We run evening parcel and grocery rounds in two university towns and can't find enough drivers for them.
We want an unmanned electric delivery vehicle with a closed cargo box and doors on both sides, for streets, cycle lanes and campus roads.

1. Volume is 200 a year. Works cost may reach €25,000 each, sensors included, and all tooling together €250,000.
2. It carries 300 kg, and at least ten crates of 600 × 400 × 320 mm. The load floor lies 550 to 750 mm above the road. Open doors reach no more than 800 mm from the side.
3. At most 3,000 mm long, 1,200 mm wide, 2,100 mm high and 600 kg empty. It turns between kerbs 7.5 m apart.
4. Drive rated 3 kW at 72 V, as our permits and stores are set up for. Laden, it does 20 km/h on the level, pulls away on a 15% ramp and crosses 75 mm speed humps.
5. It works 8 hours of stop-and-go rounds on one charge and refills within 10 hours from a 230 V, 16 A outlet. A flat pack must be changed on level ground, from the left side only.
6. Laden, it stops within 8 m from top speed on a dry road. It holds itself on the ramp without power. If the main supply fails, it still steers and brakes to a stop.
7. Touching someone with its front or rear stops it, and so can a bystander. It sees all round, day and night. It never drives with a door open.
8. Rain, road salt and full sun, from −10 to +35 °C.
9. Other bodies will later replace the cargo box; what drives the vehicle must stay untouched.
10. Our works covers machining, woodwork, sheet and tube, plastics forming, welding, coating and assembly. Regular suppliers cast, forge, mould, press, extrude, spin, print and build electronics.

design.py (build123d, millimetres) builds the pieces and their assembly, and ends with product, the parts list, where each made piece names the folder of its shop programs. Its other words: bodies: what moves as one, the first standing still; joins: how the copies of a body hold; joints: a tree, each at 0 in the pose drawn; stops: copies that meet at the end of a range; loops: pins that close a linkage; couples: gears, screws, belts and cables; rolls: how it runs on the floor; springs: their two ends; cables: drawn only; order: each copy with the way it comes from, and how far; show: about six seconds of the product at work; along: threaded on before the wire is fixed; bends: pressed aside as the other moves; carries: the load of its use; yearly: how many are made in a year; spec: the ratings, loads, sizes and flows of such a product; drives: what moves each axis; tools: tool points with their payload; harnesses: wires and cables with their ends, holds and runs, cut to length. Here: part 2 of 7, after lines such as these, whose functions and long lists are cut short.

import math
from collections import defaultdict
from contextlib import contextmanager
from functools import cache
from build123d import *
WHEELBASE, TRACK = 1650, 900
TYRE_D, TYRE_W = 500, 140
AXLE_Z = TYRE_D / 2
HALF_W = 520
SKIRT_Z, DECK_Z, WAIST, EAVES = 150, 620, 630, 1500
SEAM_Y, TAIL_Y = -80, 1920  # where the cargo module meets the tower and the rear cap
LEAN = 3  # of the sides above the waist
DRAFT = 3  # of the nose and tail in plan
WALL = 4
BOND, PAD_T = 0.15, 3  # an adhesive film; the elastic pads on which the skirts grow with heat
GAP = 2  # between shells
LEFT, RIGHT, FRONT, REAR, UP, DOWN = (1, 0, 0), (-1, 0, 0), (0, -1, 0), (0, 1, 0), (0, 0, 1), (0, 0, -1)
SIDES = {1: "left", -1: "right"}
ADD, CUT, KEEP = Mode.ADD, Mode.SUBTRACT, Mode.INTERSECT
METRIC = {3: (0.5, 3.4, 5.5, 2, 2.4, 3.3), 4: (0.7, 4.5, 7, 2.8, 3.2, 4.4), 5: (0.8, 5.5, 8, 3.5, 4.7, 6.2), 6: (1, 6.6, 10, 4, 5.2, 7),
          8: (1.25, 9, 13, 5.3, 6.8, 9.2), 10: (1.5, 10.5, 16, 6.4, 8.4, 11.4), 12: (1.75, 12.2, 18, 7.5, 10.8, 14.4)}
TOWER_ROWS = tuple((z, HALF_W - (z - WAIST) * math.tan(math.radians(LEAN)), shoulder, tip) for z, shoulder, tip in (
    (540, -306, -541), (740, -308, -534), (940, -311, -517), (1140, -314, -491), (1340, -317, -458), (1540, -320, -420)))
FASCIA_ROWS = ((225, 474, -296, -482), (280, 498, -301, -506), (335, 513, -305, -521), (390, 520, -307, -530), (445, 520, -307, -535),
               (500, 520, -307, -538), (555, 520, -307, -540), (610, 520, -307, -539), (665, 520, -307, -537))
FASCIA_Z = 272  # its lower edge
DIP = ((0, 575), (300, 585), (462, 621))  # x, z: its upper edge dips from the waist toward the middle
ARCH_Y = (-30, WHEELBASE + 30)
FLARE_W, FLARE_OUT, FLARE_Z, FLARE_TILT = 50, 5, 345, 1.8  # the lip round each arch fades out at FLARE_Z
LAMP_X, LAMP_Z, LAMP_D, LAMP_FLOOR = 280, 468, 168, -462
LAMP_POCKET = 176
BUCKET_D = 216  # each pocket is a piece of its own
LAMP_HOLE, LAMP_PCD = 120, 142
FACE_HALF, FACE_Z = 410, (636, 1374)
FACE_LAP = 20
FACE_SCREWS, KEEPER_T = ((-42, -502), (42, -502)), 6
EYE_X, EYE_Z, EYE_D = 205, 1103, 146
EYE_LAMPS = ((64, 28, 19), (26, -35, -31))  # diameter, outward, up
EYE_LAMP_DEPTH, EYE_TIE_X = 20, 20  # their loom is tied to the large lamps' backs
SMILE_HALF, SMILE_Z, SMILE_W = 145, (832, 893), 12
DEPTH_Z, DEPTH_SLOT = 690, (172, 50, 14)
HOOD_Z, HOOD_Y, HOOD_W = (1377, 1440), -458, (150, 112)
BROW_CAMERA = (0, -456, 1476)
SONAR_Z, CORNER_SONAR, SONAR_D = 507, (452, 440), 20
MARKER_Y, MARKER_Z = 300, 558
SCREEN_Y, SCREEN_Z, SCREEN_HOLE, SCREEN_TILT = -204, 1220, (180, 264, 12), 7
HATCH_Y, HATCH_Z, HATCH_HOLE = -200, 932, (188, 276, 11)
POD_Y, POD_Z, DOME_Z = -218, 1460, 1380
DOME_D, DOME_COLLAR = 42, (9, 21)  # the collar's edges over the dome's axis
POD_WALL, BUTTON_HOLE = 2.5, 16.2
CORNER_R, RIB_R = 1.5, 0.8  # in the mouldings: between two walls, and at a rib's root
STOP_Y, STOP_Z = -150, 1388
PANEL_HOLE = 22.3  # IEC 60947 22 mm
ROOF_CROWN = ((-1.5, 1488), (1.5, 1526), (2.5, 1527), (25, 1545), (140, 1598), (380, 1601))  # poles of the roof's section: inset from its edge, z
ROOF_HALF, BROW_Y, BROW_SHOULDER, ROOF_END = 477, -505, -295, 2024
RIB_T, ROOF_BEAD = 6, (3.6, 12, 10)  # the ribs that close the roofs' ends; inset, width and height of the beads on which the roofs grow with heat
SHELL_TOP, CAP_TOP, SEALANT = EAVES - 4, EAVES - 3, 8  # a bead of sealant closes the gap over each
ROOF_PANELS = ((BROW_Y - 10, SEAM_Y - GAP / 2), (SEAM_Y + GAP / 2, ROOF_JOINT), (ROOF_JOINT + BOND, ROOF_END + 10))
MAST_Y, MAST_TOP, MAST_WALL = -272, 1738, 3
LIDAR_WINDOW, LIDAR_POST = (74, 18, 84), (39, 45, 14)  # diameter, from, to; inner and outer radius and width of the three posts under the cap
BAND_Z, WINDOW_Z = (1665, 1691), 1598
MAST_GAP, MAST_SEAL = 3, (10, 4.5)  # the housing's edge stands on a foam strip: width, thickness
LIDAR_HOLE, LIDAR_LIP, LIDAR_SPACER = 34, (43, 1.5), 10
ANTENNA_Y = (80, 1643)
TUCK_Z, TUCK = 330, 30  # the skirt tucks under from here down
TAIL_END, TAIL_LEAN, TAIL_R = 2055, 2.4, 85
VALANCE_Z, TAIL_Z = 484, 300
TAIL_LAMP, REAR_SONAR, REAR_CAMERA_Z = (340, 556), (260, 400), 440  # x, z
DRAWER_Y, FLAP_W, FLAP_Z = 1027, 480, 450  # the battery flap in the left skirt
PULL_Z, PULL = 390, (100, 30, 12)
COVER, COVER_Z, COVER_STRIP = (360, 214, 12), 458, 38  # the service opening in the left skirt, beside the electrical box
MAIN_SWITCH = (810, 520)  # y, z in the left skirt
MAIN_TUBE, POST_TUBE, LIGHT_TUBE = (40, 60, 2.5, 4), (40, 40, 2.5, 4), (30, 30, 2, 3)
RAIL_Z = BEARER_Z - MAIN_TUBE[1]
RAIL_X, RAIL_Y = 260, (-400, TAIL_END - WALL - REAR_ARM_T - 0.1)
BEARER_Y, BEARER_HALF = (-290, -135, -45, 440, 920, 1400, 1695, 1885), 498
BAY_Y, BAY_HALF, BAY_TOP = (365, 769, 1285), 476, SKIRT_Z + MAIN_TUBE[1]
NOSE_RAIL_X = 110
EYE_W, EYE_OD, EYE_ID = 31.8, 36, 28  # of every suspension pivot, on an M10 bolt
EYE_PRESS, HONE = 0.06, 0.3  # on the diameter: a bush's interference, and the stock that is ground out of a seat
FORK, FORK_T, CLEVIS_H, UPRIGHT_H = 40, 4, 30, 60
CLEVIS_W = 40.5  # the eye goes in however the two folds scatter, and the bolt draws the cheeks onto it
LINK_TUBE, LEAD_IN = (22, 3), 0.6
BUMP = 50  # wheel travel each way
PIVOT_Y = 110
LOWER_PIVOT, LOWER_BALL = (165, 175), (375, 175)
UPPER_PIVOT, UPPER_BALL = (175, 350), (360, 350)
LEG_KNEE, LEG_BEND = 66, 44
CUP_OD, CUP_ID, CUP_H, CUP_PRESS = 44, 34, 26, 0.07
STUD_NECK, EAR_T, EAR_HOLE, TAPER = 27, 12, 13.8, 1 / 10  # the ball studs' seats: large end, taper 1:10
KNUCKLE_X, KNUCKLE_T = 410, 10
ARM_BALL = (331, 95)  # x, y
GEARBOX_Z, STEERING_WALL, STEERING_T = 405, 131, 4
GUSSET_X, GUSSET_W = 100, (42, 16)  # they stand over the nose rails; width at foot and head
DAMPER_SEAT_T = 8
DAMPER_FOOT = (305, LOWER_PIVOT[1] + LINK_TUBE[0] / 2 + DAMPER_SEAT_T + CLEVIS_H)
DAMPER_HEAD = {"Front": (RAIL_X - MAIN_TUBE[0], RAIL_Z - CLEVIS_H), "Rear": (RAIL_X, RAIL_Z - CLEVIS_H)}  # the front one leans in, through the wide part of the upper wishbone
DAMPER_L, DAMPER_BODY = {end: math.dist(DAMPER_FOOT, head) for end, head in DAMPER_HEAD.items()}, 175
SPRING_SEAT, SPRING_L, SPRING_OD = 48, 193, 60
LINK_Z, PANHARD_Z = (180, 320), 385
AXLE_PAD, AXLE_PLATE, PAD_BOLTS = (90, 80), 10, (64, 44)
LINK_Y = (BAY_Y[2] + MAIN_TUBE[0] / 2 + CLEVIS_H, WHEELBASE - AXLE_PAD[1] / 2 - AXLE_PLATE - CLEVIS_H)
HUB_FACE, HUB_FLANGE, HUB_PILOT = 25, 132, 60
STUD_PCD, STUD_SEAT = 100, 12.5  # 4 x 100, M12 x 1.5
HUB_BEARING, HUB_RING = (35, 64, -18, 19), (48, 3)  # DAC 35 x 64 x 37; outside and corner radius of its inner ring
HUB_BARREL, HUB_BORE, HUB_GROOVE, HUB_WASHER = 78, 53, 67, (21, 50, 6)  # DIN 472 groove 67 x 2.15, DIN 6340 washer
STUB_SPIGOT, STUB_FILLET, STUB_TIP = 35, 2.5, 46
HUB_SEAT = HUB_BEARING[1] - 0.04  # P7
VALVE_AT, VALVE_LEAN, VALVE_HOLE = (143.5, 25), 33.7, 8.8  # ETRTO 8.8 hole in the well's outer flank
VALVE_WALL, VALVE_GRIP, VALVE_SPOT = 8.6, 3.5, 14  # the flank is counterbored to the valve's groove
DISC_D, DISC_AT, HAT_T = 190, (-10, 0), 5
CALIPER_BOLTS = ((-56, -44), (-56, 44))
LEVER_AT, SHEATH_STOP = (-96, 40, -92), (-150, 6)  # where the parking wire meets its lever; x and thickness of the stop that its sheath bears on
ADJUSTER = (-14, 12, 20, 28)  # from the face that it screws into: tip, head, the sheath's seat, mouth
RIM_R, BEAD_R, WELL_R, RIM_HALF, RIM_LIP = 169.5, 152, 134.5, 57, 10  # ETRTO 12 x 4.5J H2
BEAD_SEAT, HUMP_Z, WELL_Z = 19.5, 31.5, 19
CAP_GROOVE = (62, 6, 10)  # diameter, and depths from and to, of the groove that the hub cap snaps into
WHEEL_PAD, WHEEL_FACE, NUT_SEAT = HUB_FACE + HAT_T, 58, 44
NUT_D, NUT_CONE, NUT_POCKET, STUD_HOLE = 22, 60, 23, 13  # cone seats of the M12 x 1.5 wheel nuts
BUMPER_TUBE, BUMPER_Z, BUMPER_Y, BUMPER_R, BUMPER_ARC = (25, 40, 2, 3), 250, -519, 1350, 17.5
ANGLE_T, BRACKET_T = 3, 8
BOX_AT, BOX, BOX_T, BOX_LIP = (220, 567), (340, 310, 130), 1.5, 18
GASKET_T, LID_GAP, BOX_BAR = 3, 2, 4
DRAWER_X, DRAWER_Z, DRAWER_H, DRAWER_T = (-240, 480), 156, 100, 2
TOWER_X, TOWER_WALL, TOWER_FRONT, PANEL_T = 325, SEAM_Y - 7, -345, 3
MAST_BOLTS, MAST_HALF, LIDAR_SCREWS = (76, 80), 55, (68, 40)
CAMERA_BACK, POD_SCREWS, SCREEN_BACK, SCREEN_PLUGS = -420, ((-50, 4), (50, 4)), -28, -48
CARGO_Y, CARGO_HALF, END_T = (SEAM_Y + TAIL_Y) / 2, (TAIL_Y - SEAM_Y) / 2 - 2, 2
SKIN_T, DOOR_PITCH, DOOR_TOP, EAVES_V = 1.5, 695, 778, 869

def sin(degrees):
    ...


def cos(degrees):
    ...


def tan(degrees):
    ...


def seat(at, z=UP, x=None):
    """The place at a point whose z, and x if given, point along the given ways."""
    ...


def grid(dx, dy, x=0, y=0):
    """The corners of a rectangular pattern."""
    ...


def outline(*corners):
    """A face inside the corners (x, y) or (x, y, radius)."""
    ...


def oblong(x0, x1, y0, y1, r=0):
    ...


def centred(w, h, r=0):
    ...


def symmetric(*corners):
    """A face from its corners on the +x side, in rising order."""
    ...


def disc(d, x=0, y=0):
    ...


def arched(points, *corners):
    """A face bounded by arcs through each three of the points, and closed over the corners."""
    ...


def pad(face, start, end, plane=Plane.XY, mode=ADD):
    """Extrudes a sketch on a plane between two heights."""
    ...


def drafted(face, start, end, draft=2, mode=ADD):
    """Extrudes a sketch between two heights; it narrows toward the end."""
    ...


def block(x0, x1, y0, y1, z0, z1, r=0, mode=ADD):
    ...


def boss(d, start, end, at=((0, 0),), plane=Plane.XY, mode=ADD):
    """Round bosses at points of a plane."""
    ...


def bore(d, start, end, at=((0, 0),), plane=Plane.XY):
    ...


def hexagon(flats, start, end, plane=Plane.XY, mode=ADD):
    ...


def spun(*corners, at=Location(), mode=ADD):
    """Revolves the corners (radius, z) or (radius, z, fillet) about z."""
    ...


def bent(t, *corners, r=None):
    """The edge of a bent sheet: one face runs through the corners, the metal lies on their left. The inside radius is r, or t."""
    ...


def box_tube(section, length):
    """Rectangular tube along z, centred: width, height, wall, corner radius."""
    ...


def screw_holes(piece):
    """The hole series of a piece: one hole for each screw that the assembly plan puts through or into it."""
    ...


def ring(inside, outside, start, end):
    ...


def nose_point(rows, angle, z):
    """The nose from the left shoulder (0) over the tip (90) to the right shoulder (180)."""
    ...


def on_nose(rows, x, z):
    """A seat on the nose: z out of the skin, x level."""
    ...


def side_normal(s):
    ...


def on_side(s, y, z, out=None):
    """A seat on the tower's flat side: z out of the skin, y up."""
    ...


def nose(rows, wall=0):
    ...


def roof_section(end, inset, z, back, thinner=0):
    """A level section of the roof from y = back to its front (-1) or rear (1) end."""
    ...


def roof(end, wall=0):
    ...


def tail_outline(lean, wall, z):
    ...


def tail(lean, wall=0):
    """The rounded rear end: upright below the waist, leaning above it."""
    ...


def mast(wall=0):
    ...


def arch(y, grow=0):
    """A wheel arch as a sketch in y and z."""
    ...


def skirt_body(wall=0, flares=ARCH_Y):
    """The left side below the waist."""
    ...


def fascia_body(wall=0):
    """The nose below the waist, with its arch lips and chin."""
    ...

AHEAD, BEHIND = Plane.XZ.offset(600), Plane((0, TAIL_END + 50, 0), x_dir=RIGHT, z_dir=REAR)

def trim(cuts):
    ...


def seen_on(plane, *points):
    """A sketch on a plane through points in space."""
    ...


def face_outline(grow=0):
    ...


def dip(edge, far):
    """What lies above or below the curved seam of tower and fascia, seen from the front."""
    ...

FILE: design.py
def waist_cut(rows, s, way, edge, far):
    """The end of that seam, cut from the side while the shell lies on its other side."""
    z = WAIST + edge
    plane = Plane(on_side(s, SEAM_Y, z, way)).offset(40)
    line = [on_side(s, SEAM_Y + 20, z).position, nose_point(rows, 90 - 85 * s, z)]
    line += [on_nose(rows, s * (DIP[2][0] - lap), DIP[2][1] + edge - lap * (0.35 if far < 0 else 0.1)).position for lap in (0, 18)]
    return plane, seen_on(plane, *line, line[-1] + (0, 0, far), line[0] + (0, 0, far)), 220


def tower_trims():
    cuts = [(AHEAD, face_outline(GAP), 260), (AHEAD, dip(GAP / 2, DIP[0][1] - 40), 260), (AHEAD, oblong(-46, 46, HOOD_Z[0] + 22, HOOD_Z[1] - 12, 8), 260),
            (AHEAD, disc(16, 0, BROW_CAMERA[2]), 260)]
    for s in SIDES:
        cuts.append(waist_cut(TOWER_ROWS, s, -side_normal(-s), GAP / 2, -90))
        openings = [(POD_Y, POD_Z, centred(70, 36, 10)), (POD_Y, DOME_Z, disc(PANEL_HOLE + 1)), (STOP_Y, STOP_Z, disc(PANEL_HOLE + 1))]
        if s < 0:
            openings += [(SCREEN_Y, SCREEN_Z, centred(*SCREEN_HOLE)), (HATCH_Y, HATCH_Z, centred(*HATCH_HOLE))]
        cuts += [(Plane(Pos(side_normal(s) * -WALL / 2) * on_side(s, y, z, -side_normal(-s))).offset(40), face, 80) for y, z, face in openings]
    return cuts


def fascia_trims():
    cuts = [(AHEAD, dip(-GAP / 2, WAIST + 40), 260)]
    for s in SIDES:
        side = Plane((s * HALF_W, 0, 0), x_dir=REAR, z_dir=(s, 0, 0)).offset(60)
        cuts += [waist_cut(FASCIA_ROWS, s, side.z_dir, -GAP / 2, 60), (AHEAD, disc(BUCKET_D + 0.5, s * LAMP_X, LAMP_Z), 200), (side, arch(ARCH_Y[0]) if s > 0 else arch(ARCH_Y[0]).mirror(Plane.XZ), 300)]
    return cuts


def smile_outline(width):
    r = (SMILE_HALF ** 2 + (SMILE_Z[1] - SMILE_Z[0]) ** 2) / (2 * (SMILE_Z[1] - SMILE_Z[0]))
    end, cap = math.degrees(math.asin(SMILE_HALF / r)), math.degrees(width / 2 / r)
    corners = [(-end, 1), (0, 1), (end, 1), (end + cap, 0), (end, -1), (0, -1), (-end, -1), (-end - cap, 0), (-end, 1)]
    points = [((r + k * width / 2) * sin(a), SMILE_Z[0] + r - (r + k * width / 2) * cos(a)) for a, k in corners]
    return Face(Wire([Edge.make_three_point_arc(*points[k:k + 3]) for k in (0, 2, 4, 6)]))


def face_trims():
    return [(AHEAD, face, 260) for face in (*(disc(EYE_D + 1, s * EYE_X, EYE_Z) for s in SIDES), smile_outline(SMILE_W + 0.4), Pos(0, DEPTH_Z) * centred(*DEPTH_SLOT))]


def skirt_trims(s):
    side = Plane((s * (HALF_W + 40), 0, 0), x_dir=REAR, z_dir=(s, 0, 0))
    faces = [*(arch(y) for y in ARCH_Y), disc(PANEL_HOLE + 1, MARKER_Y, MARKER_Z)]
    if s > 0:
        faces += [oblong(DRAWER_Y - FLAP_W / 2, DRAWER_Y + FLAP_W / 2, 0, FLAP_Z, 20), Pos(BOX_AT[1], COVER_Z) * centred(*COVER), disc(PANEL_HOLE + 1, *MAIN_SWITCH)]
    return [(side, face if s > 0 else face.mirror(Plane.XZ), 120) for face in faces]


def rear_fascia_trims():
    sides = {s: Plane((s * HALF_W, TAIL_Y, 0), x_dir=(s * sin(DRAFT), cos(DRAFT), 0), z_dir=(s * cos(DRAFT), -sin(DRAFT), 0)).offset(40) for s in SIDES}
    face = arch(ARCH_Y[1] - TAIL_Y)
    holes = [disc(PANEL_HOLE, 0, REAR_CAMERA_Z), *(disc(SONAR_D, s * REAR_SONAR[0], REAR_SONAR[1]) for s in SIDES)]
    return [*((BEHIND, hole, 80) for hole in holes), (sides[1], face, 200), (sides[-1], face.mirror(Plane.XZ), 200)]


def valance_trims():
    return [(BEHIND, disc(PANEL_HOLE, x, TAIL_LAMP[1]), 80) for x in (-TAIL_LAMP[0], TAIL_LAMP[0])]


def roof_trims(k):
    return [(Plane.XY.offset(EAVES + 150), disc(PANEL_HOLE, 0, ANTENNA_Y[k - 1]) if k else oblong(-68, 68, MAST_Y - 96, MAST_Y + 58, 20), 140)]


def front_sonar_seats():
    return [on_nose(FASCIA_ROWS, x, z) for x, z in (CORNER_SONAR, (0, SONAR_Z), (-CORNER_SONAR[0], CORNER_SONAR[1]))]


# ---- Formed shells
def skin(outer, inner, y0, y1, z0, z1):
    add(outer)
    block(-600, 600, y0, y1, z0, z1, mode=KEEP)
    add(inner, mode=CUT)


def layer(face, outer, inner, rows=TOWER_ROWS):
    """The part of the nose inside a sketch, between two depths under the skin."""
    return (Solid.extrude(AHEAD * face, (0, 270, 0)) & nose(rows, outer)) - nose(rows, inner)


def make_tower_shell():
    with BuildPart() as part:
        skin(nose(TOWER_ROWS), nose(TOWER_ROWS, WALL), -600, SEAM_Y - GAP / 2, DIP[0][1] - 5, SHELL_TOP)
        trim(tower_trims())
        screw_holes("Tower shell")
    return part.part


def make_fascia():
    with BuildPart() as part:
        skin(fascia_body(), fascia_body(WALL), -600, SEAM_Y - GAP / 2, FASCIA_Z, WAIST - GAP / 2)
        block(-HALF_W - FLARE_OUT, HALF_W + FLARE_OUT, -600, 0, 0, WAIST, mode=KEEP)
        trim(fascia_trims())
        screw_holes("Fascia")
    return part.part


def lamp_seat(s):
    return seat((s * LAMP_X, LAMP_FLOOR, LAMP_Z), FRONT, LEFT)


def behind_lamp(s, depth):
    """The room at a depth under the fascia's skin, as seen from a lamp's seat."""
    return lamp_seat(s).inverse() * nose(FASCIA_ROWS, depth)


def lamp_pocket(wall=0):
    with BuildPart() as part:
        spun((0, -wall), (LAMP_POCKET / 2 + wall, -wall, 3.5 + wall), (LAMP_POCKET / 2 + wall + 14, 100), (0, 100))
    return part.part


def lamp_bucket(s):
    """It lies flush in the fascia, and is bonded behind it by its flange."""
    rim = Solid.make_cone(BUCKET_D / 2 + 0.5, BUCKET_D / 2 - 1.5, 160, Plane((-s * 0.5, 0, -40)))
    flange = Solid.make_cylinder(BUCKET_D / 2 + 11, 160, Plane((0, 0, -40)))
    with BuildPart() as part:
        add([rim & behind_lamp(s, 0), flange & behind_lamp(s, WALL + BOND)])
        add(behind_lamp(s, WALL + 2), mode=CUT)
        add(lamp_pocket(POD_WALL) & behind_lamp(s, WALL))
        add(lamp_pocket(), mode=CUT)
        fillet(max((e for e in part.edges(Select.LAST) if e.geom_type == GeomType.BSPLINE), key=lambda e: e.length), 5)
        bore(LAMP_HOLE, -10, 1)
        screw_holes(f"{SIDES[s].title()} lamp bucket")
    return part.part


def make_left_lamp_bucket():
    return lamp_bucket(1)


def make_right_lamp_bucket():
    return lamp_bucket(-1)


def make_face_panel():
    with BuildPart() as part:
        add(layer(face_outline(), 0, WALL))
        trim(face_trims())
    return part.part


def make_face_carrier():
    with BuildPart() as part:
        add(layer(oblong(-FACE_HALF - FACE_LAP, FACE_HALF + FACE_LAP, FACE_Z[0] - FACE_LAP, FACE_Z[1] + FACE_LAP), WALL + BOND, 2 * WALL + BOND))
        block(-600, 600, -600, -385, 0, EAVES, mode=KEEP)
        trim([(AHEAD, face_outline(-FACE_LAP), 260)])
    return part.part


def make_face_seal():  # 3 wide in a gap of 2
    with BuildPart() as part:
        add(layer(face_outline(GAP + 1) - face_outline(0.05), 1, WALL))
    return part.part


def make_face_hook():  # its tongue stands 6 behind the carrier's upper bar
    bar = FACE_Z[1] - FACE_LAP
    with BuildPart() as part:
        add(layer(oblong(-70, 70, bar - 28, bar + 7), 2 * WALL + 1.5, 2 * WALL + 6))
        add(layer(oblong(-68, 68, bar - 26, bar - 3), WALL + BOND, 2 * WALL + 3))
    return part.part


POCKET_Z = DEPTH_Z - DEPTH_SLOT[1] / 2 - 6  # underside of the depth camera's pocket


def make_face_keeper():
    with BuildPart() as part:
        pad(outline((-560, POCKET_Z), (-560, POCKET_Z - 34), (-522, POCKET_Z - 34), (-522, POCKET_Z - KEEPER_T, 8), (-493, POCKET_Z - KEEPER_T), (-493, POCKET_Z)), -54, 54, Plane.YZ)
        add(nose(TOWER_ROWS, 2 * (WALL + BOND)), mode=KEEP)
        screw_holes("Face keeper")
    return part.part


def make_insert():
    return ring(5, 6, -10, 0)


def roof_panel(k):
    end = 1 if k else -1
    with BuildPart() as part:
        skin(roof(end), roof(end, WALL), *ROOF_PANELS[k], EAVES + BOND, EAVES + 200)
        trim(roof_trims(k))
    return part.part


def make_tower_roof():
    return roof_panel(0)


def make_cargo_roof():
    return roof_panel(1)


def make_rear_roof():
    return roof_panel(2)


def roof_profile(depth, z):
    """The section across the roof at a depth under its skin, from a height up."""
    crown = Edge.make_bezier(*ROOF_CROWN)
    half = [(ROOF_HALF - (crown @ t).X - depth * (crown % t).Y, (crown @ t).Y - depth * (crown % t).X) for t in ((k / 36) ** 1.8 for k in range(37))]
    left = arched(half, (0, half[-1][1]), (0, half[0][1]))
    right = arched([(-x, y) for x, y in half[::-1]], (0, half[0][1]), (0, half[-1][1]))
    return (left + right) & oblong(-HALF_W, HALF_W, z, MAST_TOP)


def make_tower_rib():
    return plate("Tower rib", roof_profile(WALL + BOND, EAVES + BOND), RIB_T)


def make_roof_rib():  # notched for the bead
    inset, w, h = ROOF_BEAD
    return plate("Roof rib", roof_profile(WALL + BOND, EAVES + BOND), RIB_T, *[Pos(s * ROOF_HALF, EAVES) * centred(2 * (inset + w), 2 * h) for s in SIDES])


def roof_bead(end, back, rib):
    """A frame inside a roof's edge, from y = back to its front (-1) or rear (1) end, with a bar along the rib at y = rib."""
    inset, w, h = ROOF_BEAD
    with BuildPart() as part:
        pad(Face(roof_section(end, 0, 0, back, inset)), 0, h)
        pad(Face(roof_section(end, 0, 0, rib + end * w, inset + w)), 0, h, mode=CUT)
        block(inset + w - ROOF_HALF, ROOF_HALF - inset - w, *sorted((rib, SEAM_Y)), 0, h, mode=CUT)
    return part.part


def make_roof_bead():
    return roof_bead(1, ROOF_PANELS[1][0], ROOF_PANELS[1][0] + RIB_T)


def make_tower_bead():
    return roof_bead(-1, *[ROOF_PANELS[0][1] - RIB_T] * 2)


def edge_bead(band, gap):
    """Sealant in the gap over a shell's upper edge, and in the corner behind it. band gives the shell's plan between two depths under its skin."""
    with BuildPart() as part:
        pad(band(0.5, WALL + SEALANT), 0, gap)
        pad(band(WALL - 0.2, WALL + SEALANT), gap - SEALANT, 0)
        block(-HALF_W, HALF_W, TOWER_WALL, SEAM_Y, -SEALANT, 0, mode=CUT)
    return part.part


def make_shell_bead():
    return edge_bead(lambda outer, inner: nose_outline(outer, TOWER_WALL + PANEL_T, SHELL_TOP) - nose_outline(inner, SEAM_Y, SHELL_TOP), EAVES - PANEL_T - SHELL_TOP)


def make_cap_bead():
    behind_wall = oblong(-HALF_W, HALF_W, TAIL_Y + GAP / 2, TAIL_END)
    return edge_bead(lambda outer, inner: (tail_outline(LEAN, outer, CAP_TOP) - tail_outline(LEAN, inner, CAP_TOP)) & behind_wall, EAVES - SKIN_T - CAP_TOP)


def make_roof_gasket():  # squeezed to the gap between the roofs
    return plate("Roof gasket", roof_profile(0.5, EAVES - END_T), GASKET_T)


def skirt(s):
    with BuildPart() as part:
        bodies = [skirt_body(wall) if s > 0 else skirt_body(wall).mirror(Plane.YZ) for wall in (0, WALL)]
        skin(*bodies, SEAM_Y + GAP / 2, TAIL_Y - GAP / 2, SKIRT_Z, WAIST - GAP)
        block(TUCK + 2.5 - HALF_W, HALF_W - TUCK - 2.5, SEAM_Y, TAIL_Y, SKIRT_Z, WAIST, mode=CUT)  # a land on the lower edge
        trim(skirt_trims(s))
        screw_holes(f"{SIDES[s].title()} skirt")
    return part.part


def make_left_skirt():
    return skirt(1)


def make_right_skirt():
    return skirt(-1)


def make_service_cover():
    w, h, r = COVER
    return plate("Service cover", centred(w - 2 * GAP, h - 2 * GAP, r - GAP), WALL)


def make_cover_strip():
    return plate("Cover strip", centred(COVER[0] - 40, COVER_STRIP, 4), ANGLE_T)


def flap_outline():
    return oblong(DRAWER_Y - FLAP_W / 2 + 3, DRAWER_Y + FLAP_W / 2 - 3, 0, FLAP_Z - 3, 17)


def pull_hole():
    return centred(PULL[0] + 1, PULL[1] + 1, PULL[2] + 0.5)


def flap_trims():
    return [(Plane.YZ.offset(HALF_W + 40), Pos(DRAWER_Y, PULL_Z) * pull_hole(), 120)]


def make_flush_pull():
    w, h, r = PULL
    with BuildPart() as part:
        pad(centred(w, h, r), -18, DRAWER_T + WALL)
        pad(centred(w + 20, h + 20, r + 10), -2, 0)
        pad(centred(w - 4, h - 4, r - 2), -16, 3, mode=CUT)
        pad(Pos(0, -2.5) * centred(w - 10, h - 10, r - 3), 3, 10, mode=CUT)
    return part.part


def make_battery_flap():
    with BuildPart() as part:
        skin(skirt_body(0, ()), skirt_body(WALL, ()), SEAM_Y, TAIL_Y, SKIRT_Z, WAIST)
        pad(flap_outline(), 0, 600, Plane.YZ, KEEP)
        trim(flap_trims())
    return part.part


def make_rear_cap():
    with BuildPart() as part:
        skin(tail(LEAN), tail(LEAN, WALL), TAIL_Y + GAP / 2, TAIL_END + 50, WAIST + 1, CAP_TOP)
    return part.part


def make_rear_valance():
    with BuildPart() as part:
        skin(tail(0), tail(0, WALL), TAIL_Y + GAP / 2, TAIL_END + 50, VALANCE_Z + GAP / 2, WAIST - GAP)
        trim(valance_trims())
        screw_holes("Rear valance")
    return part.part


def make_rear_fascia():
    with BuildPart() as part:
        skin(tail(0), tail(0, WALL), TAIL_Y + GAP / 2, TAIL_END + 50, TAIL_Z, VALANCE_Z - GAP / 2)
        trim(rear_fascia_trims())
        screw_holes("Rear fascia")
    return part.part


# ---- Moulded and printed fittings of the skin
def mast_window_outline(grow=0):
    return outline((-450, WINDOW_Z - grow - 4), (MAST_Y - 2 + grow, WINDOW_Z + 8 - grow, 14), (MAST_Y + 18 + grow, BAND_Z[0] - 3 + grow), (-450, BAND_Z[0] + grow))


def mast_openings():
    """The window of the front lidar and the hole for the lamp's lead."""
    with BuildPart() as part:
        pad(mast_window_outline(0.2), -100, 100, Plane.YZ)
        boss(8, 340, 450, [(0, sum(BAND_Z) / 2)], Plane.XZ)
        block(-4, 4, -450, -400, BAND_Z[0] - 5, sum(BAND_Z) / 2)
    return part.part


def make_mast_housing():
    with BuildPart() as part:
        add(mast())
        boss(LIDAR_LIP[0], MAST_TOP, MAST_TOP + LIDAR_LIP[1], [(0, MAST_Y)])
        add([mast(MAST_WALL), roof(-1, -MAST_GAP), mast_openings()], mode=CUT)
        bore(LIDAR_HOLE, MAST_TOP - 5, MAST_TOP + 5, [(0, MAST_Y)])
        bore(LIDAR_SPACER + 0.4, MAST_TOP - 5, MAST_TOP + 5, grid(*LIDAR_SCREWS, 0, MAST_Y))
    return part.part


def make_mast_seal():
    with BuildPart() as part:
        add(mast(-0.5))
        add(mast(MAST_SEAL[0] - 0.5), mode=CUT)
        add(roof(-1, -MAST_SEAL[1]), mode=KEEP)
        add(roof(-1), mode=CUT)
    return part.part


def make_lidar_gasket():
    return plate("Lidar gasket", disc(104), GASKET_T, disc(LIDAR_LIP[0] + 1), *[disc(LIDAR_SPACER, *p) for p in grid(*LIDAR_SCREWS)])


def make_lidar_spacer():  # it takes the screw's preload off the plastic, and sets the gasket's squeeze
    return ring(6.4, LIDAR_SPACER, -MAST_WALL, LID_GAP)


def make_mast_window():  # tinted, and clear to infrared
    with BuildPart() as part:
        add(mast())
        pad(mast_window_outline(), -100, 100, Plane.YZ, KEEP)
        add(mast(MAST_WALL), mode=CUT)
    return part.part


def make_status_lamp():
    with BuildPart() as part:
        add(mast(-4))
        pad(oblong(-450, MAST_Y + 22, *BAND_Z, 10), -100, 100, Plane.YZ, KEEP)
        add(mast(-BOND), mode=CUT)
    return part.part


def pod_body(grow=0):
    """Rows: height, length, how far it stands off the side."""
    rows = ((-60, 60, 25), (-47 - grow, 76, 30), (-24 - grow / 2, 156, 56), (35, 160, 54))
    sections = [Plane.XZ.offset(-y) * symmetric((w / 2 + grow + 0.5, -1), (w / 2 + grow - 1, d + grow, d + grow - 3)).outer_wire() for y, w, d in rows]
    ends = outline((-58 - grow, -2), (33 + grow, -2), (31 + grow, 60), (-56 - grow, 60))
    return Solid.make_loft(sections, ruled=True) & Solid.extrude(Plane.YZ.offset(-100) * ends, (200, 0, 0))


def pod_hollow():
    with BuildPart() as part:
        add(pod_body(-POD_WALL))
        low, *_, high = part.faces().sort_by(Axis.Y)
        fillet([edge for wall in (low, high) for edge in wall.edges().sort_by(Axis.Z)[1:]], CORNER_R)
    return part.part


def visor_outline(grow=0):
    return Pos(4, 0) * symmetric((20.5 + grow, 12 - grow, 20 + grow), (22.5 + grow, 120))


POD_LENS = seat((0, -35, 43.5), (0, -26, 23))  # the camera that looks down at the kerb


def side_pod_blank():
    with BuildPart() as part:
        add(pod_body())
        block(-100, 100, -70, 40, BOND, 70, mode=KEEP)
        pad(visor_outline(0.2), -100, 100, Plane.YZ, CUT)
        add(pod_hollow(), mode=CUT)
    return part.part


def make_side_pod():
    with BuildPart() as part:
        add(side_pod_blank())
        bore(BUTTON_HOLE, -8, 5, plane=Plane(POD_LENS))
    return part.part


def make_side_camera():
    with BuildPart() as part:
        add(pod_body(0.5))
        pad(visor_outline(), -100, 100, Plane.YZ, KEEP)
        for s in SIDES:
            spun((0, 40), (11, 40), (11, 57), (8, 57), (7, 55), (0, 56), at=seat((s * 26, 4, 3), (s * sin(55), 0, cos(55))))
        block(-30, 30, -18, 16, 10, 36, 6, CUT)
        boss(12, BOND, 13, POD_SCREWS)
        screw_holes("Side camera")
    return part.part


def make_dome_collar():
    r = DOME_D / 2 + 0.5
    with BuildPart() as part:
        pad(symmetric((r + 1.5, BOND), (r + 1.5, 30, 18)), -DOME_COLLAR[1], -DOME_COLLAR[0], Plane.XZ)
        spun((0, 0), (r, 0), (r, 26.5, 16.5), (0, 26.5), mode=CUT)
        block(-10, 10, 0, r + 1, -8, 17, mode=CUT)  # the dome's crown
    return part.part


def make_button_camera():
    with BuildPart() as part:
        spun((0, -16), (8, -16), (8, 0.2), (10, 0.2), (10, 2), (6, 2.5), (4, 4, 5), (0, 4))
    return part.part


def hood_outline(inset=0):
    return symmetric((HOOD_W[0] / 2 - inset, HOOD_Z[0] - bool(inset)), (HOOD_W[1] / 2 - inset, HOOD_Z[1] - inset, 18 - inset))


def make_camera_hood():
    with BuildPart() as part:
        pad(hood_outline(), 420, 4 - HOOD_Y, Plane.XZ)
        pad(hood_outline(5), -HOOD_Y - 1, 480, Plane.XZ, CUT)
        pad(oblong(-44.2, 44.2, HOOD_Z[0] + 23.8, HOOD_Z[1] - 13.8, 8), 400, 480, Plane.XZ, CUT)
        add(nose(TOWER_ROWS, -BOND), mode=CUT)
    return part.part


def make_front_camera():
    lenses = [(x, HOOD_Z[0] + 37) for x in (-36, 0, 36)]
    with BuildPart() as part:
        pad(hood_outline(5.4), -HOOD_Y - 0.9, 3 - HOOD_Y, Plane.XZ)
        pad(oblong(-44, 44, HOOD_Z[0] + 24, HOOD_Z[1] - 14, 8), -CAMERA_BACK, -HOOD_Y, Plane.XZ)
        bore(22, 0.5 - HOOD_Y, 480, lenses, Plane.XZ)
        boss(12, -HOOD_Y, 2.5 - HOOD_Y, lenses, Plane.XZ)
        screw_holes("Front camera")
    return part.part


def make_brow_mount():
    drop = EAVES - 3 - BROW_CAMERA[2] - 0.1
    with BuildPart() as part:
        pad(symmetric((17, -17, 15), (34, drop)), -19, 0)
        fillet(part.faces().sort_by(Axis.Z)[-1].edges().sort_by(Axis.Y)[:-1], 4)
        bore(BUTTON_HOLE, -22, 1)
    return part.part


def eye_lamp_seat(s, k):
    return on_nose(TOWER_ROWS, s * (EYE_X + EYE_LAMPS[k][1]), EYE_Z + EYE_LAMPS[k][2])


def eye_housing(s):
    """It carries the two lamps of an eye, and is bonded behind the face by its flange."""
    with BuildPart() as part:
        add([layer(disc(EYE_D, s * EYE_X, EYE_Z), -0.5, WALL + 2), layer(disc(EYE_D + 24, s * EYE_X, EYE_Z), WALL + BOND, WALL + 3)])
        for k, (d, _, _) in enumerate(EYE_LAMPS):
            boss(d + 10, -12, -5, plane=Plane(eye_lamp_seat(s, k)))
            bore(d + 0.3, -13, 3, plane=Plane(eye_lamp_seat(s, k)))
    return part.part


def make_left_eye_housing():
    return eye_housing(1)


def make_right_eye_housing():
    return eye_housing(-1)


def eye_lamp(d):
    with BuildPart() as part:
        spun((0, -EYE_LAMP_DEPTH), (d / 2 + 4, -EYE_LAMP_DEPTH), (d / 2 + 4, -12.1), (d / 2, -12.1), (d / 2, 1.5, 1), (0, 1.5))
    return part.part


def make_large_eye_lamp():
    return eye_lamp(EYE_LAMPS[0][0])


def make_small_eye_lamp():
    return eye_lamp(EYE_LAMPS[1][0])


def make_smile_lamp():
    with BuildPart() as part:
        add([layer(smile_outline(SMILE_W), -1, WALL + 2), layer(smile_outline(SMILE_W + 10), WALL + BOND, 2 * WALL + BOND)])
    return part.part


def make_depth_pocket():
    w, h, r = DEPTH_SLOT
    floor = -nose_point(TOWER_ROWS, 90, DEPTH_Z).Y - 20
    with BuildPart() as part:
        pad(Pos(0, DEPTH_Z) * centred(w + 16, h + 12, r + 6), floor - 3, 600, Plane.XZ)
        add(nose(TOWER_ROWS, WALL + BOND), mode=KEEP)
        pad(Pos(0, DEPTH_Z) * centred(w, h, r), floor, 600, Plane.XZ, CUT)
        for x, y in FACE_SCREWS:
            block(x - 8, x + 8, 1 - floor, y + 8, POCKET_Z, POCKET_Z + 14)
        bore(6, POCKET_Z, POCKET_Z + 14, FACE_SCREWS)
        bore(22, floor - 4, floor, [(0, DEPTH_Z)], Plane.XZ)
        screw_holes("Depth pocket")
    return part.part


def make_depth_camera():
    with BuildPart() as part:
        pad(centred(140, 34, 16.9), 0, 18)
        fillet(part.faces().sort_by(Axis.Z)[-1].edges(), 2)
        pad(centred(130, 24, 11.9), 17.5, 19, mode=CUT)
        screw_holes("Depth camera")
    return part.part


SCREEN_SEAT = Pos(0, 0, -23) * Rot(-SCREEN_TILT, 0, 0)  # the screen's glass, within the bezel


def make_screen_bezel():
    w, h, r = SCREEN_HOLE
    with BuildPart() as part:
        drafted(centred(w - 6, h - 6, r - 2), BOND, -60)
        pad(centred(w + 10, h + 10, r + 5), BOND, 2.5)
        drafted(centred(w - 12, h - 12, r - 5), 3, -60, mode=CUT)
        pad(centred(300, 400), -80, 0, Plane(SCREEN_SEAT), CUT)
    return part.part


def make_screen_case():
    with BuildPart() as part:
        pad(centred(174, 254, 10), -10, -0.1)
        pad(centred(140, 200, 10), SCREEN_BACK, -10)
        pad(centred(143, 225), -2, 0, mode=CUT)
        screw_holes("Screen case")  # VESA MIS-C, 75 x 35
    return part.part


def make_screen_glass():  # 10.1 inch
    with BuildPart() as part:
        pad(centred(140, 222), -2, -0.1)
    return part.part


# ---- Lamps and sensors that show outside
def make_headlamp():
    with BuildPart() as part:
        spun((0, -50), (40, -50), (57, -25), (57, 0), (LAMP_D / 2, 0), (LAMP_D / 2, 18), (LAMP_D / 2 - 12, 18), (50, 6), (0, 6))
        boss(64, 6, 18, [(0, 32)])
        boss(54, 6, 15, [(0, 4)])
        boss(52, 6, 18, [(0, -44)])
        screw_holes("Headlamp")
    return part.part


def make_headlamp_ring():
    with BuildPart() as part:
        spun((LAMP_D / 2 - 12, 18), (LAMP_D / 2, 18), (LAMP_D / 2, 26, 5), (LAMP_D / 2 - 12, 26, 5))
    return part.part


def lens(d):
    with BuildPart() as part:
        spun((0, 0), (d / 2, 0), (d / 2, 2), (d / 4, 9, d / 2), (0, 9))
    return part.part


def make_low_beam_lens():
    return lens(56)


def make_high_beam_lens():
    return lens(44)


def panel_unit(*head):
    """A unit that is held by an M22 neck and a nut; the head's corners run from its rim to the axis."""
    with BuildPart() as part:
        spun((0, -16), (11, -16), (11, 0), *head)
    return part.part


def make_marker_lamp():
    return panel_unit((22, 0), (22, 3), (12, 7, 20), (0, 7))


def make_tail_lamp():
    return panel_unit((50, 0), (50, 12, 4), (25, 18, 80), (0, 18))


def make_main_switch():
    return panel_unit((15, 0), (14, 5), (8, 5), (8, 7), (0, 7))


def make_dome_camera():
    return panel_unit((DOME_D / 2, 0), (DOME_D / 2, 26, 16), (4, 26), (4, 27), (0, 27))


def make_antenna():
    return panel_unit((66, 0), (72, 10, 4), (45, 22, 60), (0, 22))


def make_panel_nut():
    with BuildPart() as part:
        hexagon(27, 0, 6)
        bore(22, 0, 6)
    return part.part


def make_stop_switch():
    with BuildPart() as part:
        spun((0, -45), (10, -45), (10, -16), (11, -16), (11, 0), (15, 0), (15, 4), (6.1, 4), (6.1, 0), (8, 0), (8, -7), (0, -7))
    return part.part


def make_stop_button():
    with BuildPart() as part:
        spun((0, -3), (7.9, -3), (7.9, 0), (6, 0), (6, 8), (20, 8), (20, 13), (10, 18, 20), (0, 18))
    return part.part


def make_sonar():
    with BuildPart() as part:
        r = SONAR_D / 2
        spun((0, -22), (9, -22), (r, -20), (r, -9), (r + 0.7, -WALL - 0.8), (r, -WALL - 0.8), (r, 0.3), (15, 0.3), (13, 3.5), (9, 3.5), (8.5, 2.5), (0, 2.5))
    return part.part


def make_lidar_base():
    with BuildPart() as part:
        spun((0, LID_GAP), (52, LID_GAP), (52, 6), (46, 11, 10), (46, LIDAR_WINDOW[1]), (0, LIDAR_WINDOW[1]))
        screw_holes("Lidar base")
    return part.part


def make_lidar_window():
    return ring(LIDAR_WINDOW[0] - 8, *LIDAR_WINDOW)


def make_lidar_cap():
    (_, foot, top), (inner, outer, w) = LIDAR_WINDOW, LIDAR_POST
    with BuildPart() as part:
        spun((0, top), (47, top), (54, top + 4), (54, top + 8), (30, top + 18, 60), (0, top + 18))
        for a in range(-90, 270, 120):
            pad(Rot(0, 0, a) * oblong(inner, outer, -w / 2, w / 2, 2), foot, top)
    return part.part


# ---- Frame
def tube(piece, section, length):
    with BuildPart() as part:
        box_tube(section, length)
        screw_holes(piece)
    return part.part


def plate(piece, face, t, *openings):
    """A flat piece about its middle plane."""
    with BuildPart() as part:
        pad(face, -t / 2, t / 2)
        for opening in openings:
            pad(opening, -t, t, mode=CUT)
        screw_holes(piece)
    return part.part


def folded(piece, edge, width, *openings):
    """A sheet piece whose bends all lie along y; edge is its section in x and z. Openings: (plane, sketch)."""
    with BuildPart() as part:
        pad(edge, -width / 2, width / 2, Plane.XZ)
        for plane, opening in openings:
            pad(opening, -6, 6, plane, CUT)
        screw_holes(piece)
    return part.part


def make_top_rail():
    return tube("Top rail", MAIN_TUBE, RAIL_Y[1] - RAIL_Y[0])


def make_top_cross():
    return tube("Top cross", MAIN_TUBE, 2 * RAIL_X - MAIN_TUBE[0])


def make_damper_bearer():
    return tube("Damper bearer", MAIN_TUBE, 2 * PIVOT_Y - MAIN_TUBE[0])


def make_tail_cross():
    return tube("Tail cross", MAIN_TUBE, 2 * RAIL_X - MAIN_TUBE[0])


def make_tail_post():
    return tube("Tail post", MAIN_TUBE, RAIL_Z - BUMPER_Z + BUMPER_TUBE[1] / 2)


def make_deck_bearer():
    return tube("Deck bearer", LIGHT_TUBE, 2 * BEARER_HALF)


def make_cargo_bearer():
    return tube("Cargo bearer", LIGHT_TUBE, 2 * BEARER_HALF)


def make_tower_bearer():
    return tube("Tower bearer", LIGHT_TUBE, 2 * BEARER_HALF)


def make_bay_cross():
    return tube("Bay cross", MAIN_TUBE, 2 * BAY_HALF)


def make_bay_post():
    return tube("Bay post", POST_TUBE, RAIL_Z - BAY_TOP)


def make_bay_sill():
    return tube("Bay sill", LIGHT_TUBE, BAY_Y[1] - BAY_Y[0] - MAIN_TUBE[0])


def make_nose_rail():
    return tube("Nose rail", MAIN_TUBE, BAY_Y[0] + PIVOT_Y)


def make_tube_cap():  # without its ribs
    w, h, wall, r = MAIN_TUBE
    inside = (w - 2 * wall, h - 2 * wall)
    with BuildPart() as part:
        pad(centred(w, h, r), 0, 3)
        pad(centred(inside[0] + 0.08, inside[1] + 0.08, r - wall), -12, 0)
        pad(centred(inside[0] - 4, inside[1] - 4), -12, 0, mode=CUT)
    return part.part


def make_panhard_post():
    return tube("Panhard post", POST_TUBE, RAIL_Z - PANHARD_Z - CLEVIS_H)


def make_panhard_riser():
    return tube("Panhard riser", POST_TUBE, PANHARD_Z - CLEVIS_H - AXLE_Z - AXLE_PAD[1] / 2 - AXLE_PLATE)

def make_upright():
    channel = oblong(-FORK / 2, FORK / 2, 0, UPRIGHT_H) - oblong(FORK_T - FORK / 2, FORK / 2 - FORK_T, FORK_T, UPRIGHT_H)
    return plate("Upright", channel, RAIL_Z - LOWER_PIVOT[1] + 18)


def make_clevis():
    with BuildPart() as part:
        pad(bent(FORK_T, (-CLEVIS_W / 2, CLEVIS_H + 18), (-CLEVIS_W / 2, 0), (CLEVIS_W / 2, 0), (CLEVIS_W / 2, CLEVIS_H + 18)), -20, 20, Plane.XZ)
        pad(symmetric((20, 0), (20, CLEVIS_H + 18, 16)), -30, 30, Plane.YZ, KEEP)
        screw_holes("Clevis")
    return part.part


STEERING_TOP = GEARBOX_Z + 40 - BAY_TOP


def make_steering_bracket():
    back = STEERING_WALL + STEERING_T
    return folded("Steering bracket", bent(STEERING_T, (10, 0), (back, 0), (back, STEERING_TOP)), 2 * NOSE_RAIL_X)


def make_steering_gusset():
    (foot, head), h, relief = GUSSET_W, STEERING_TOP - STEERING_T - 5, 2 * STEERING_T
    return plate("Steering gusset", outline((relief, 0), (foot, 0), (foot, 20), (head, h, 4), (0, h), (0, relief)), STEERING_T)


# ---- Suspension
def make_pivot_eye():
    with BuildPart() as part:
        add(ring(EYE_ID, EYE_OD, -13, 13))
        chamfer(part.edges().filter_by(GeomType.CIRCLE), LEAD_IN)
    return part.part


def make_ball_cup():
    with BuildPart() as part:
        add(ring(CUP_ID, CUP_OD, -CUP_H / 2, CUP_H / 2))
        chamfer(part.edges().filter_by(GeomType.CIRCLE), LEAD_IN)
    return part.part


def make_bush_shell():
    with BuildPart() as part:
        spun((11, -13), ((EYE_ID + EYE_PRESS) / 2, -13), ((EYE_ID + EYE_PRESS) / 2, 13), (11, 13), (8.6, 5), (8.6, -5))
        Sphere(10.55, mode=CUT)
    return part.part


def make_bush_core():
    with BuildPart() as part:
        Sphere(10.5)
        boss(15, -EYE_W / 2, EYE_W / 2)
        bore(10.1, -20, 20)
    return part.part


def leg_angle(length):
    return math.degrees(math.atan2(PIVOT_Y, length - LEG_KNEE))


def leg_path(length):
    """From the eye along x, then slanting to the ball cup; both ends are notched afterwards."""
    reach = math.hypot(PIVOT_Y, length - LEG_KNEE) - 19.5
    return [(15, 0), (LEG_KNEE, 0), (LEG_KNEE + reach * cos(leg_angle(length)), reach * sin(leg_angle(length)))]


def wishbone_leg(length):
    with BuildPart() as part:
        with BuildLine() as path:
            FilletPolyline(*leg_path(length), radius=LEG_BEND)
        sweep(Plane.YZ.offset(15) * (disc(LINK_TUBE[0]) - disc(LINK_TUBE[0] - 2 * LINK_TUBE[1])), path.line)
        bore(EYE_OD, -20, 20, plane=Plane.XZ)
        bore(CUP_OD, -20, 20, [(length, PIVOT_Y)])
    return part.part


def make_lower_leg():
    return wishbone_leg(LOWER_BALL[0] - LOWER_PIVOT[0])


def make_upper_leg():
    return wishbone_leg(UPPER_BALL[0] - UPPER_PIVOT[0])


def link_tube(length):
    with BuildPart() as part:
        add(ring(LINK_TUBE[0] - 2 * LINK_TUBE[1], LINK_TUBE[0], 15, length - 15))
        bore(EYE_OD, -20, 20, [(0, 0), (0, length)], Plane.YZ)
    return part.part


def make_trailing_link():
    return link_tube(LINK_Y[1] - LINK_Y[0])


def make_panhard_rod():
    return link_tube(2 * RAIL_X)


def make_damper_seat():
    return plate("Damper seat", symmetric((80, -26, 4), (44, 26, 4)), DAMPER_SEAT_T)


def ball_socket(d):
    """The seat of a ball at the origin, open toward +z."""
    Sphere(d / 2 + 0.05, mode=CUT)
    spun((0, 0), (0.3 * d, 0), (0.8 * d, d), (0, d), mode=CUT)


def ball_stud():
    cone = EAR_T - 1.5  # it ends inside the ear, so that the nut draws it tight
    with BuildPart() as part:
        Sphere(12)
        spun((0, 0), (6, 0), (6, 17), (13, 17), (13, 21), (9, 24), (9, STUD_NECK), (EAR_HOLE / 2, STUD_NECK),
             ((EAR_HOLE - TAPER * cone) / 2, STUD_NECK + cone), (6, STUD_NECK + cone), (6, 55), (5, 56), (0, 56))  # with its boot
    return part.part


def make_ball_joint_housing():
    with BuildPart() as part:
        spun((0, -17), (20, -17), (20, -CUP_H / 2), ((CUP_ID + CUP_PRESS) / 2, -CUP_H / 2), ((CUP_ID + CUP_PRESS) / 2, 9), (16, 10), (0, 10))
        ball_socket(24)
    return part.part


def make_ball_joint_stud():
    return ball_stud()


def make_rod_end_housing():
    with BuildPart() as part:
        spun((0, -16), (16, -16, 4), (16, 10), (0, 10))
        boss(20, 0, 62, plane=Plane.YZ)
        bore(14, 28, 62, plane=Plane.YZ)
        ball_socket(24)
    return part.part


def make_rod_end_stud():
    return ball_stud()


def thin_nut(d, flats, h):
    with BuildPart() as part:
        hexagon(flats, 0, h)
        bore(d, 0, h)
    return part.part


def make_rod_nut():
    return thin_nut(14, 21, 7)


def knuckle_outline():
    (y, z), low, high = CALIPER_BOLTS[1], LOWER_BALL[1] + STUD_NECK - AXLE_Z - 12, UPPER_BALL[1] - STUD_NECK - AXLE_Z + 12
    return outline((y - 16, low, 12), (60, low, 12), (60, z + 4, 12), (32, high, 8), (-32, high, 8), (-40, z + 16, 8), (y - 16, z + 16, 12), (y - 16, z - 16, 10),
                   (-48, z - 22, 8), (-48, 22 - z, 8), (y - 16, 16 - z, 10))


def make_knuckle_plate():
    return plate("Knuckle plate", knuckle_outline(), KNUCKLE_T, disc(STUB_SPIGOT + 0.3))


def taper_eye(face):
    """A plate with the seat of a ball stud, which enters from below."""
    with BuildPart() as part:
        pad(face, -EAR_T / 2, EAR_T / 2)
        Cone(EAR_HOLE / 2, (EAR_HOLE - TAPER * EAR_T) / 2, EAR_T, mode=CUT)
    return part.part


def knuckle_ear(x):
    reach = KNUCKLE_X - KNUCKLE_T / 2 - x
    return taper_eye(outline((-20, -21, 20), (reach, -21), (reach, 21), (-20, 21, 20)))


def make_lower_ear():
    return knuckle_ear(LOWER_BALL[0])


def make_upper_ear():
    return knuckle_ear(UPPER_BALL[0])


def steering_arm_outline():
    reach, y = KNUCKLE_X - KNUCKLE_T / 2 - ARM_BALL[0], ARM_BALL[1]
    return outline((reach, 2 - y), (reach, 52 - y), (reach - 12, 0, 30), (6, 26, 25), (-18, 16, 14), (-18, -16, 16), (15, -16, 15), (reach - 20, 2 - y, 15))  # it curves round the damper at full lock


def make_left_steering_arm():
    return taper_eye(steering_arm_outline())


def make_right_steering_arm():
    return taper_eye(steering_arm_outline().mirror(Plane.XZ))


def make_stub_axle():
    root, r, spigot, collar = KNUCKLE_X + KNUCKLE_T / 2 - TRACK / 2, HUB_BEARING[0] / 2, STUB_SPIGOT / 2, HUB_RING[0] / 2
    with BuildPart() as part:
        spun((0, root - 10), (spigot - 1, root - 10), (spigot, root - 9), (spigot, root), (collar, root), (collar, HUB_BEARING[2]), (r, HUB_BEARING[2], STUB_FILLET),
             (r, 16), (r - 1, 17), (8.9, 17), (8.9, 20.5), (10, 20.5), (10, STUB_TIP - 1), (9, STUB_TIP), (0, STUB_TIP))
    return part.part


def stud_points():
    return [(STUD_PCD / 2 * cos(a), STUD_PCD / 2 * sin(a)) for a in range(0, 360, 90)]


def make_front_hub():
    inner, outer = HUB_BEARING[2:]
    r, pilot, flange, barrel, groove = HUB_SEAT / 2, HUB_PILOT / 2 - 0.05, HUB_FLANGE / 2, HUB_BARREL / 2, HUB_GROOVE / 2
    with BuildPart() as part:
        spun((r + 1, -25), (barrel - 1, -25), (barrel, -24), (barrel, 13), (flange - 1, 13), (flange, 14), (flange, HUB_FACE - 1), (flange - 1, HUB_FACE), (pilot, HUB_FACE), (pilot, 39),
             (pilot - 1, 40), (HUB_BORE / 2, 40), (HUB_BORE / 2, outer), (r, outer), (r, inner), (groove, inner), (groove, inner - 2.15), (r, inner - 2.15), (r, -24))
        bore(STUD_SEAT, 0, 30, stud_points())
    return part.part


def make_hub_bearing_inner():
    (d, _, start, end), (outside, corner) = HUB_BEARING, HUB_RING
    with BuildPart() as part:
        spun((d / 2, start, corner), (outside / 2, start), (outside / 2, end), (d / 2, end, corner))
        add([ring(outside - 1, outside + 7, z - 4, z + 4) for z in (start + 10, end - 10)])  # the rows of balls
    return part.part


def make_hub_bearing_outer():
    with BuildPart() as part:
        add(ring(HUB_RING[0] + 0.1, HUB_BEARING[1], *HUB_BEARING[2:]))
        for z in (HUB_BEARING[2] + 10, HUB_BEARING[3] - 10):
            bore(HUB_RING[0] + 7.1, z - 4.05, z + 4.05)
        for z in HUB_BEARING[2:]:  # the seals lie below the rings' faces
            bore(HUB_BEARING[1] - 7, z - 1, z + 1)
    return part.part


def make_hub_circlip():
    with BuildPart() as part:
        add(ring(HUB_GROOVE - 10, HUB_GROOVE, 0, 2))
        block(0, HUB_GROOVE, -4, 4, 0, 2, mode=CUT)
    return part.part


def make_hub_washer():
    return ring(*HUB_WASHER[:2], 0, HUB_WASHER[2])


def make_hub_nut():
    return thin_nut(20, 30, 18)


def make_wheel_stud():
    with BuildPart() as part:
        spun((0, 9), (9, 9), (9, 13), (STUD_SEAT / 2, 13), (STUD_SEAT / 2, HUB_FACE - 1), (6, HUB_FACE), (6, 53), (5, 54), (0, 54))
    return part.part


def make_axle_stud():
    return make_wheel_stud()


def nut_cone(d):
    """A corner on the seat of a wheel nut."""
    return d / 2, (d - NUT_D) / 2 / tan(NUT_CONE / 2)


def make_wheel_nut():
    r, tip = nut_cone(STUD_HOLE + 0.6)
    with BuildPart() as part:
        spun((6, tip), (r, tip), nut_cone(NUT_D), (NUT_D / 2, 15), (NUT_D / 2 - 1, 16), (6, 16))
        hexagon(12.2, 11, 16, mode=CUT)
    return part.part


def make_brake_disc():
    hat = HUB_FLANGE / 2 + 1
    with BuildPart() as part:
        spun((hat, DISC_AT[0]), (DISC_D / 2, DISC_AT[0]), (DISC_D / 2, DISC_AT[1]), (hat + 4, DISC_AT[1]), (hat + 4, WHEEL_PAD, 3), (HUB_PILOT / 2 + 0.05, WHEEL_PAD),
             (HUB_PILOT / 2 + 0.05, HUB_FACE), (hat, HUB_FACE))
        bore(12.6, 0, 40, stud_points())
    return part.part


def caliper(piece, lever):
    """Ahead of the axle, astride the disc."""
    root = KNUCKLE_X + KNUCKLE_T / 2 - TRACK / 2
    with BuildPart() as part:
        pad(outline((-73, -42, 4), (-73, 42, 4), (-102, 42, 8), (-114, 0, 60), (-102, -42, 8)), -26, 14)
        block(-92, -44, -56, 56, root, root + 16, 11)
        boss(40, root - 22, root, [(-92, 0)])  # piston
        bore(DISC_D + 4, DISC_AT[0] - 0.3, DISC_AT[1] + 0.3)
        if lever:
            (x, y, z), (stop, t) = LEVER_AT, SHEATH_STOP
            boss(40, z + 10, root, [(-92, 0)])  # ball ramp
            boss(14, z, z + 10, [(x + 8, 0)])
            block(x, x + 16, -y - 8, y + 8, z - 2, z + 2, 6)
            pad(outline((-92, -18), (-92, 18), (stop + t, y + 10), (stop + t, -y - 10)), z + 10, z + 16)
            block(stop, stop + t, -y - 10, y + 10, z - 10, z + 16)
        sockets(piece)
        screw_holes(piece)
    return part.part


def make_front_caliper():
    return caliper("Front caliper", False)


def make_rear_caliper():
    return caliper("Rear caliper", True)


def make_cable_adjuster():
    tip, head, floor, mouth = ADJUSTER
    with BuildPart() as part:
        boss(8, tip, head)
        hexagon(12, head, floor)
        boss(11, floor, mouth)
        bore(3, tip, floor)
        bore(7.2, floor, mouth)
    return part.part


def make_adjuster_nut():
    return thin_nut(8, METRIC[8][2], 4)


def spoke_windows(grow):
    """A petal between the arms of each U-shaped spoke, and a waisted window between each two spokes."""
    petal = symmetric((0, 46 - 1.45 * grow, 32 + grow), (58 + 1.1 * grow, 108, 80 + grow), (62 + grow, 140 + 0.7 * grow, 3 + grow), (0, 166.5 + 1.09 * grow, 135 + grow))
    waist = symmetric((13 + grow, 64 - grow, 4 + grow), (16 + grow, 110, 110 - grow), (39 + 1.6 * grow, 148 + 0.7 * grow, 3 + grow), (0, 158 + 1.03 * grow, 120 + grow))
    return [Rot(0, 0, a + 45) * petal for a in range(0, 360, 90)] + [Rot(0, 0, a) * waist for a in range(0, 360, 90)]


RIM_OUT = RIM_HALF + RIM_LIP
RIM_SIDE = [(WELL_R, WELL_Z, 6), (BEAD_R + 1.2, HUMP_Z, 5), (BEAD_R - BEAD_SEAT * tan(5), RIM_HALF - BEAD_SEAT, 2), (BEAD_R, RIM_HALF, 4),
            (RIM_R, RIM_HALF + 1, 3), (RIM_R, RIM_OUT, 3)]  # well, hump, bead seat and flange
RIM_SECTION = [(r, -z, blend) for r, z, blend in RIM_SIDE[::-1]] + RIM_SIDE
WHEEL_BACK = [(0, 48), (26, 48, 4), (28, WHEEL_PAD), (68, WHEEL_PAD), (80, 42, 10), (WELL_R - 9, 46, 8), (WELL_R - 6, -23, 6), (BEAD_R - 8, -34, 5), (BEAD_R - 6, -RIM_OUT, 6)]


def wheel_blank():
    with BuildPart() as windows:
        for low, high in zip(spoke_windows(-1), spoke_windows(0.5)):
            loft([Pos(0, 0, 21) * low, Pos(0, 0, RIM_OUT + 1) * high], ruled=True)
        spun((0, 23), (WELL_R - 10, 23), (BEAD_R - 8, 35, 5), (BEAD_R - 6, RIM_OUT + 2), (0, RIM_OUT + 2), mode=KEEP)
    with BuildPart() as part:
        spun(*RIM_SECTION, (RIM_R - 16, RIM_OUT, 10), (64, WHEEL_FACE, 40), (0, WHEEL_FACE), *WHEEL_BACK)
        add(windows.part, mode=CUT)
    return part.part


VALVE_SEAT = Rot(0, 0, 45) * Pos(VALVE_AT[0], 0, VALVE_AT[1]) * Rot(0, -VALVE_LEAN, 0)
VALVE_TIP = VALVE_GRIP - VALVE_HOLE / 2 / tan(59)  # the point of the counterbore's drill


def make_tyre_valve():
    r = VALVE_HOLE / 2 + 0.4
    with BuildPart() as part:
        spun((1.5, -4), (6.5, -4), (6.5, 0), (r, 0), (r, VALVE_GRIP), (r + 0.4, VALVE_GRIP), (3.8, 20), (3.8, 30), (1.5, 30))
    return part.part


def make_wheel():
    with BuildPart() as part:
        add(wheel_blank())
        bore(VALVE_HOLE, -2, VALVE_WALL, plane=Plane(VALVE_SEAT))
        spun((0, VALVE_TIP), (VALVE_SPOT / 2, VALVE_TIP + VALVE_SPOT / 2 / tan(59)), (VALVE_SPOT / 2, 2 * VALVE_WALL), (0, 2 * VALVE_WALL), at=VALVE_SEAT, mode=CUT)
        bore(HUB_PILOT, 0, 80)
        bore(CAP_GROOVE[0], WHEEL_FACE - CAP_GROOVE[2], WHEEL_FACE - CAP_GROOVE[1])
        bore(STUD_HOLE, 0, 80, stud_points())
        bore(NUT_POCKET, NUT_SEAT, 80, stud_points())
        for point in stud_points():
            spun(nut_cone(0), nut_cone(NUT_D), (0, 0), at=Pos(*point, NUT_SEAT), mode=CUT)
    return part.part


def make_tyre():
    r, w = TYRE_D / 2, TYRE_W / 2
    half = [(BEAD_R - 1.1, RIM_HALF - 10), (BEAD_R - 0.2, RIM_HALF, 5), (RIM_R + 0.5, RIM_HALF + 0.8), (RIM_R + 4, w - 2, 6), (r - 30, w, 200), (r - 2, w - 3, 12)]
    inside = [(r - 12, w - 10, 10), (RIM_R + 12, w - 9, 10)]
    with BuildPart() as part:
        spun(*half, (r, 0, 900), *[(c[0], -c[1], *c[2:]) for c in half[::-1] + inside[::-1]], *inside)
    return part.part


def make_hub_cap():
    r, catch = HUB_PILOT / 2, -CAP_GROOVE[1]
    with BuildPart() as part:
        spun((27.5, -11), (29, -11), (r + 0.6, catch - 2), (r + 0.6, catch - 0.4), (r - 0.02, catch), (r - 0.02, 0), (37, 0), (37, 2), (20, 5, 60), (0, 5), (0, 2), (27.5, 0))
    return part.part


def damper_travel(end):
    """How far a damper closes and opens over the wheel's travel."""
    def foot(lift):
        if end == "Rear":
            length = LINK_Y[1] - LINK_Y[0]
            return DAMPER_FOOT[0] + length - math.sqrt(length ** 2 - lift ** 2), DAMPER_FOOT[1] + lift
        swing = math.degrees(math.asin(lift / (LOWER_BALL[0] - LOWER_PIVOT[0])))
        return tuple(Vector(LOWER_PIVOT) + (Vector(DAMPER_FOOT) - Vector(LOWER_PIVOT)).rotate(Axis.Z, swing))[:2]
    return [round(math.dist(foot(lift), DAMPER_HEAD[end]) - DAMPER_L[end], 1) for lift in (BUMP, -BUMP)]


def damper_eye(z):
    boss(30, -EYE_W / 2, EYE_W / 2, [(0, z)], Plane.YZ)
    bore(10.1, -20, 20, [(0, z)], Plane.YZ)


def damper_body():
    with BuildPart() as part:
        spun((0, 8), (11, 8), (11, 30), (18, 32), (18, SPRING_SEAT - 6), (31, SPRING_SEAT - 4), (31, SPRING_SEAT), (20.5, SPRING_SEAT), (20.5, SPRING_SEAT + 8), (18, SPRING_SEAT + 8),
             (18, DAMPER_BODY), (6.05, DAMPER_BODY), (6.05, DAMPER_BODY - 14), (15, DAMPER_BODY - 14), (15, 36), (0, 36))
        damper_eye(0)
    return part.part


def damper_rod(end):
    shut, out = damper_travel(end)
    piston, buffer, cap = DAMPER_BODY - 14 - out, DAMPER_BODY - shut, SPRING_SEAT + SPRING_L
    with BuildPart() as part:
        spun((0, piston - 14), (14.95, piston - 14), (14.95, piston), (6, piston), (6, buffer), (15, buffer), (18, cap - 8), (20.5, cap - 8), (20.5, cap), (31, cap), (31, cap + 4),
             (11, cap + 7), (11, DAMPER_L[end] - 8), (0, DAMPER_L[end] - 8))
        damper_eye(DAMPER_L[end])
    return part.part


def make_front_damper_body():
    return damper_body()
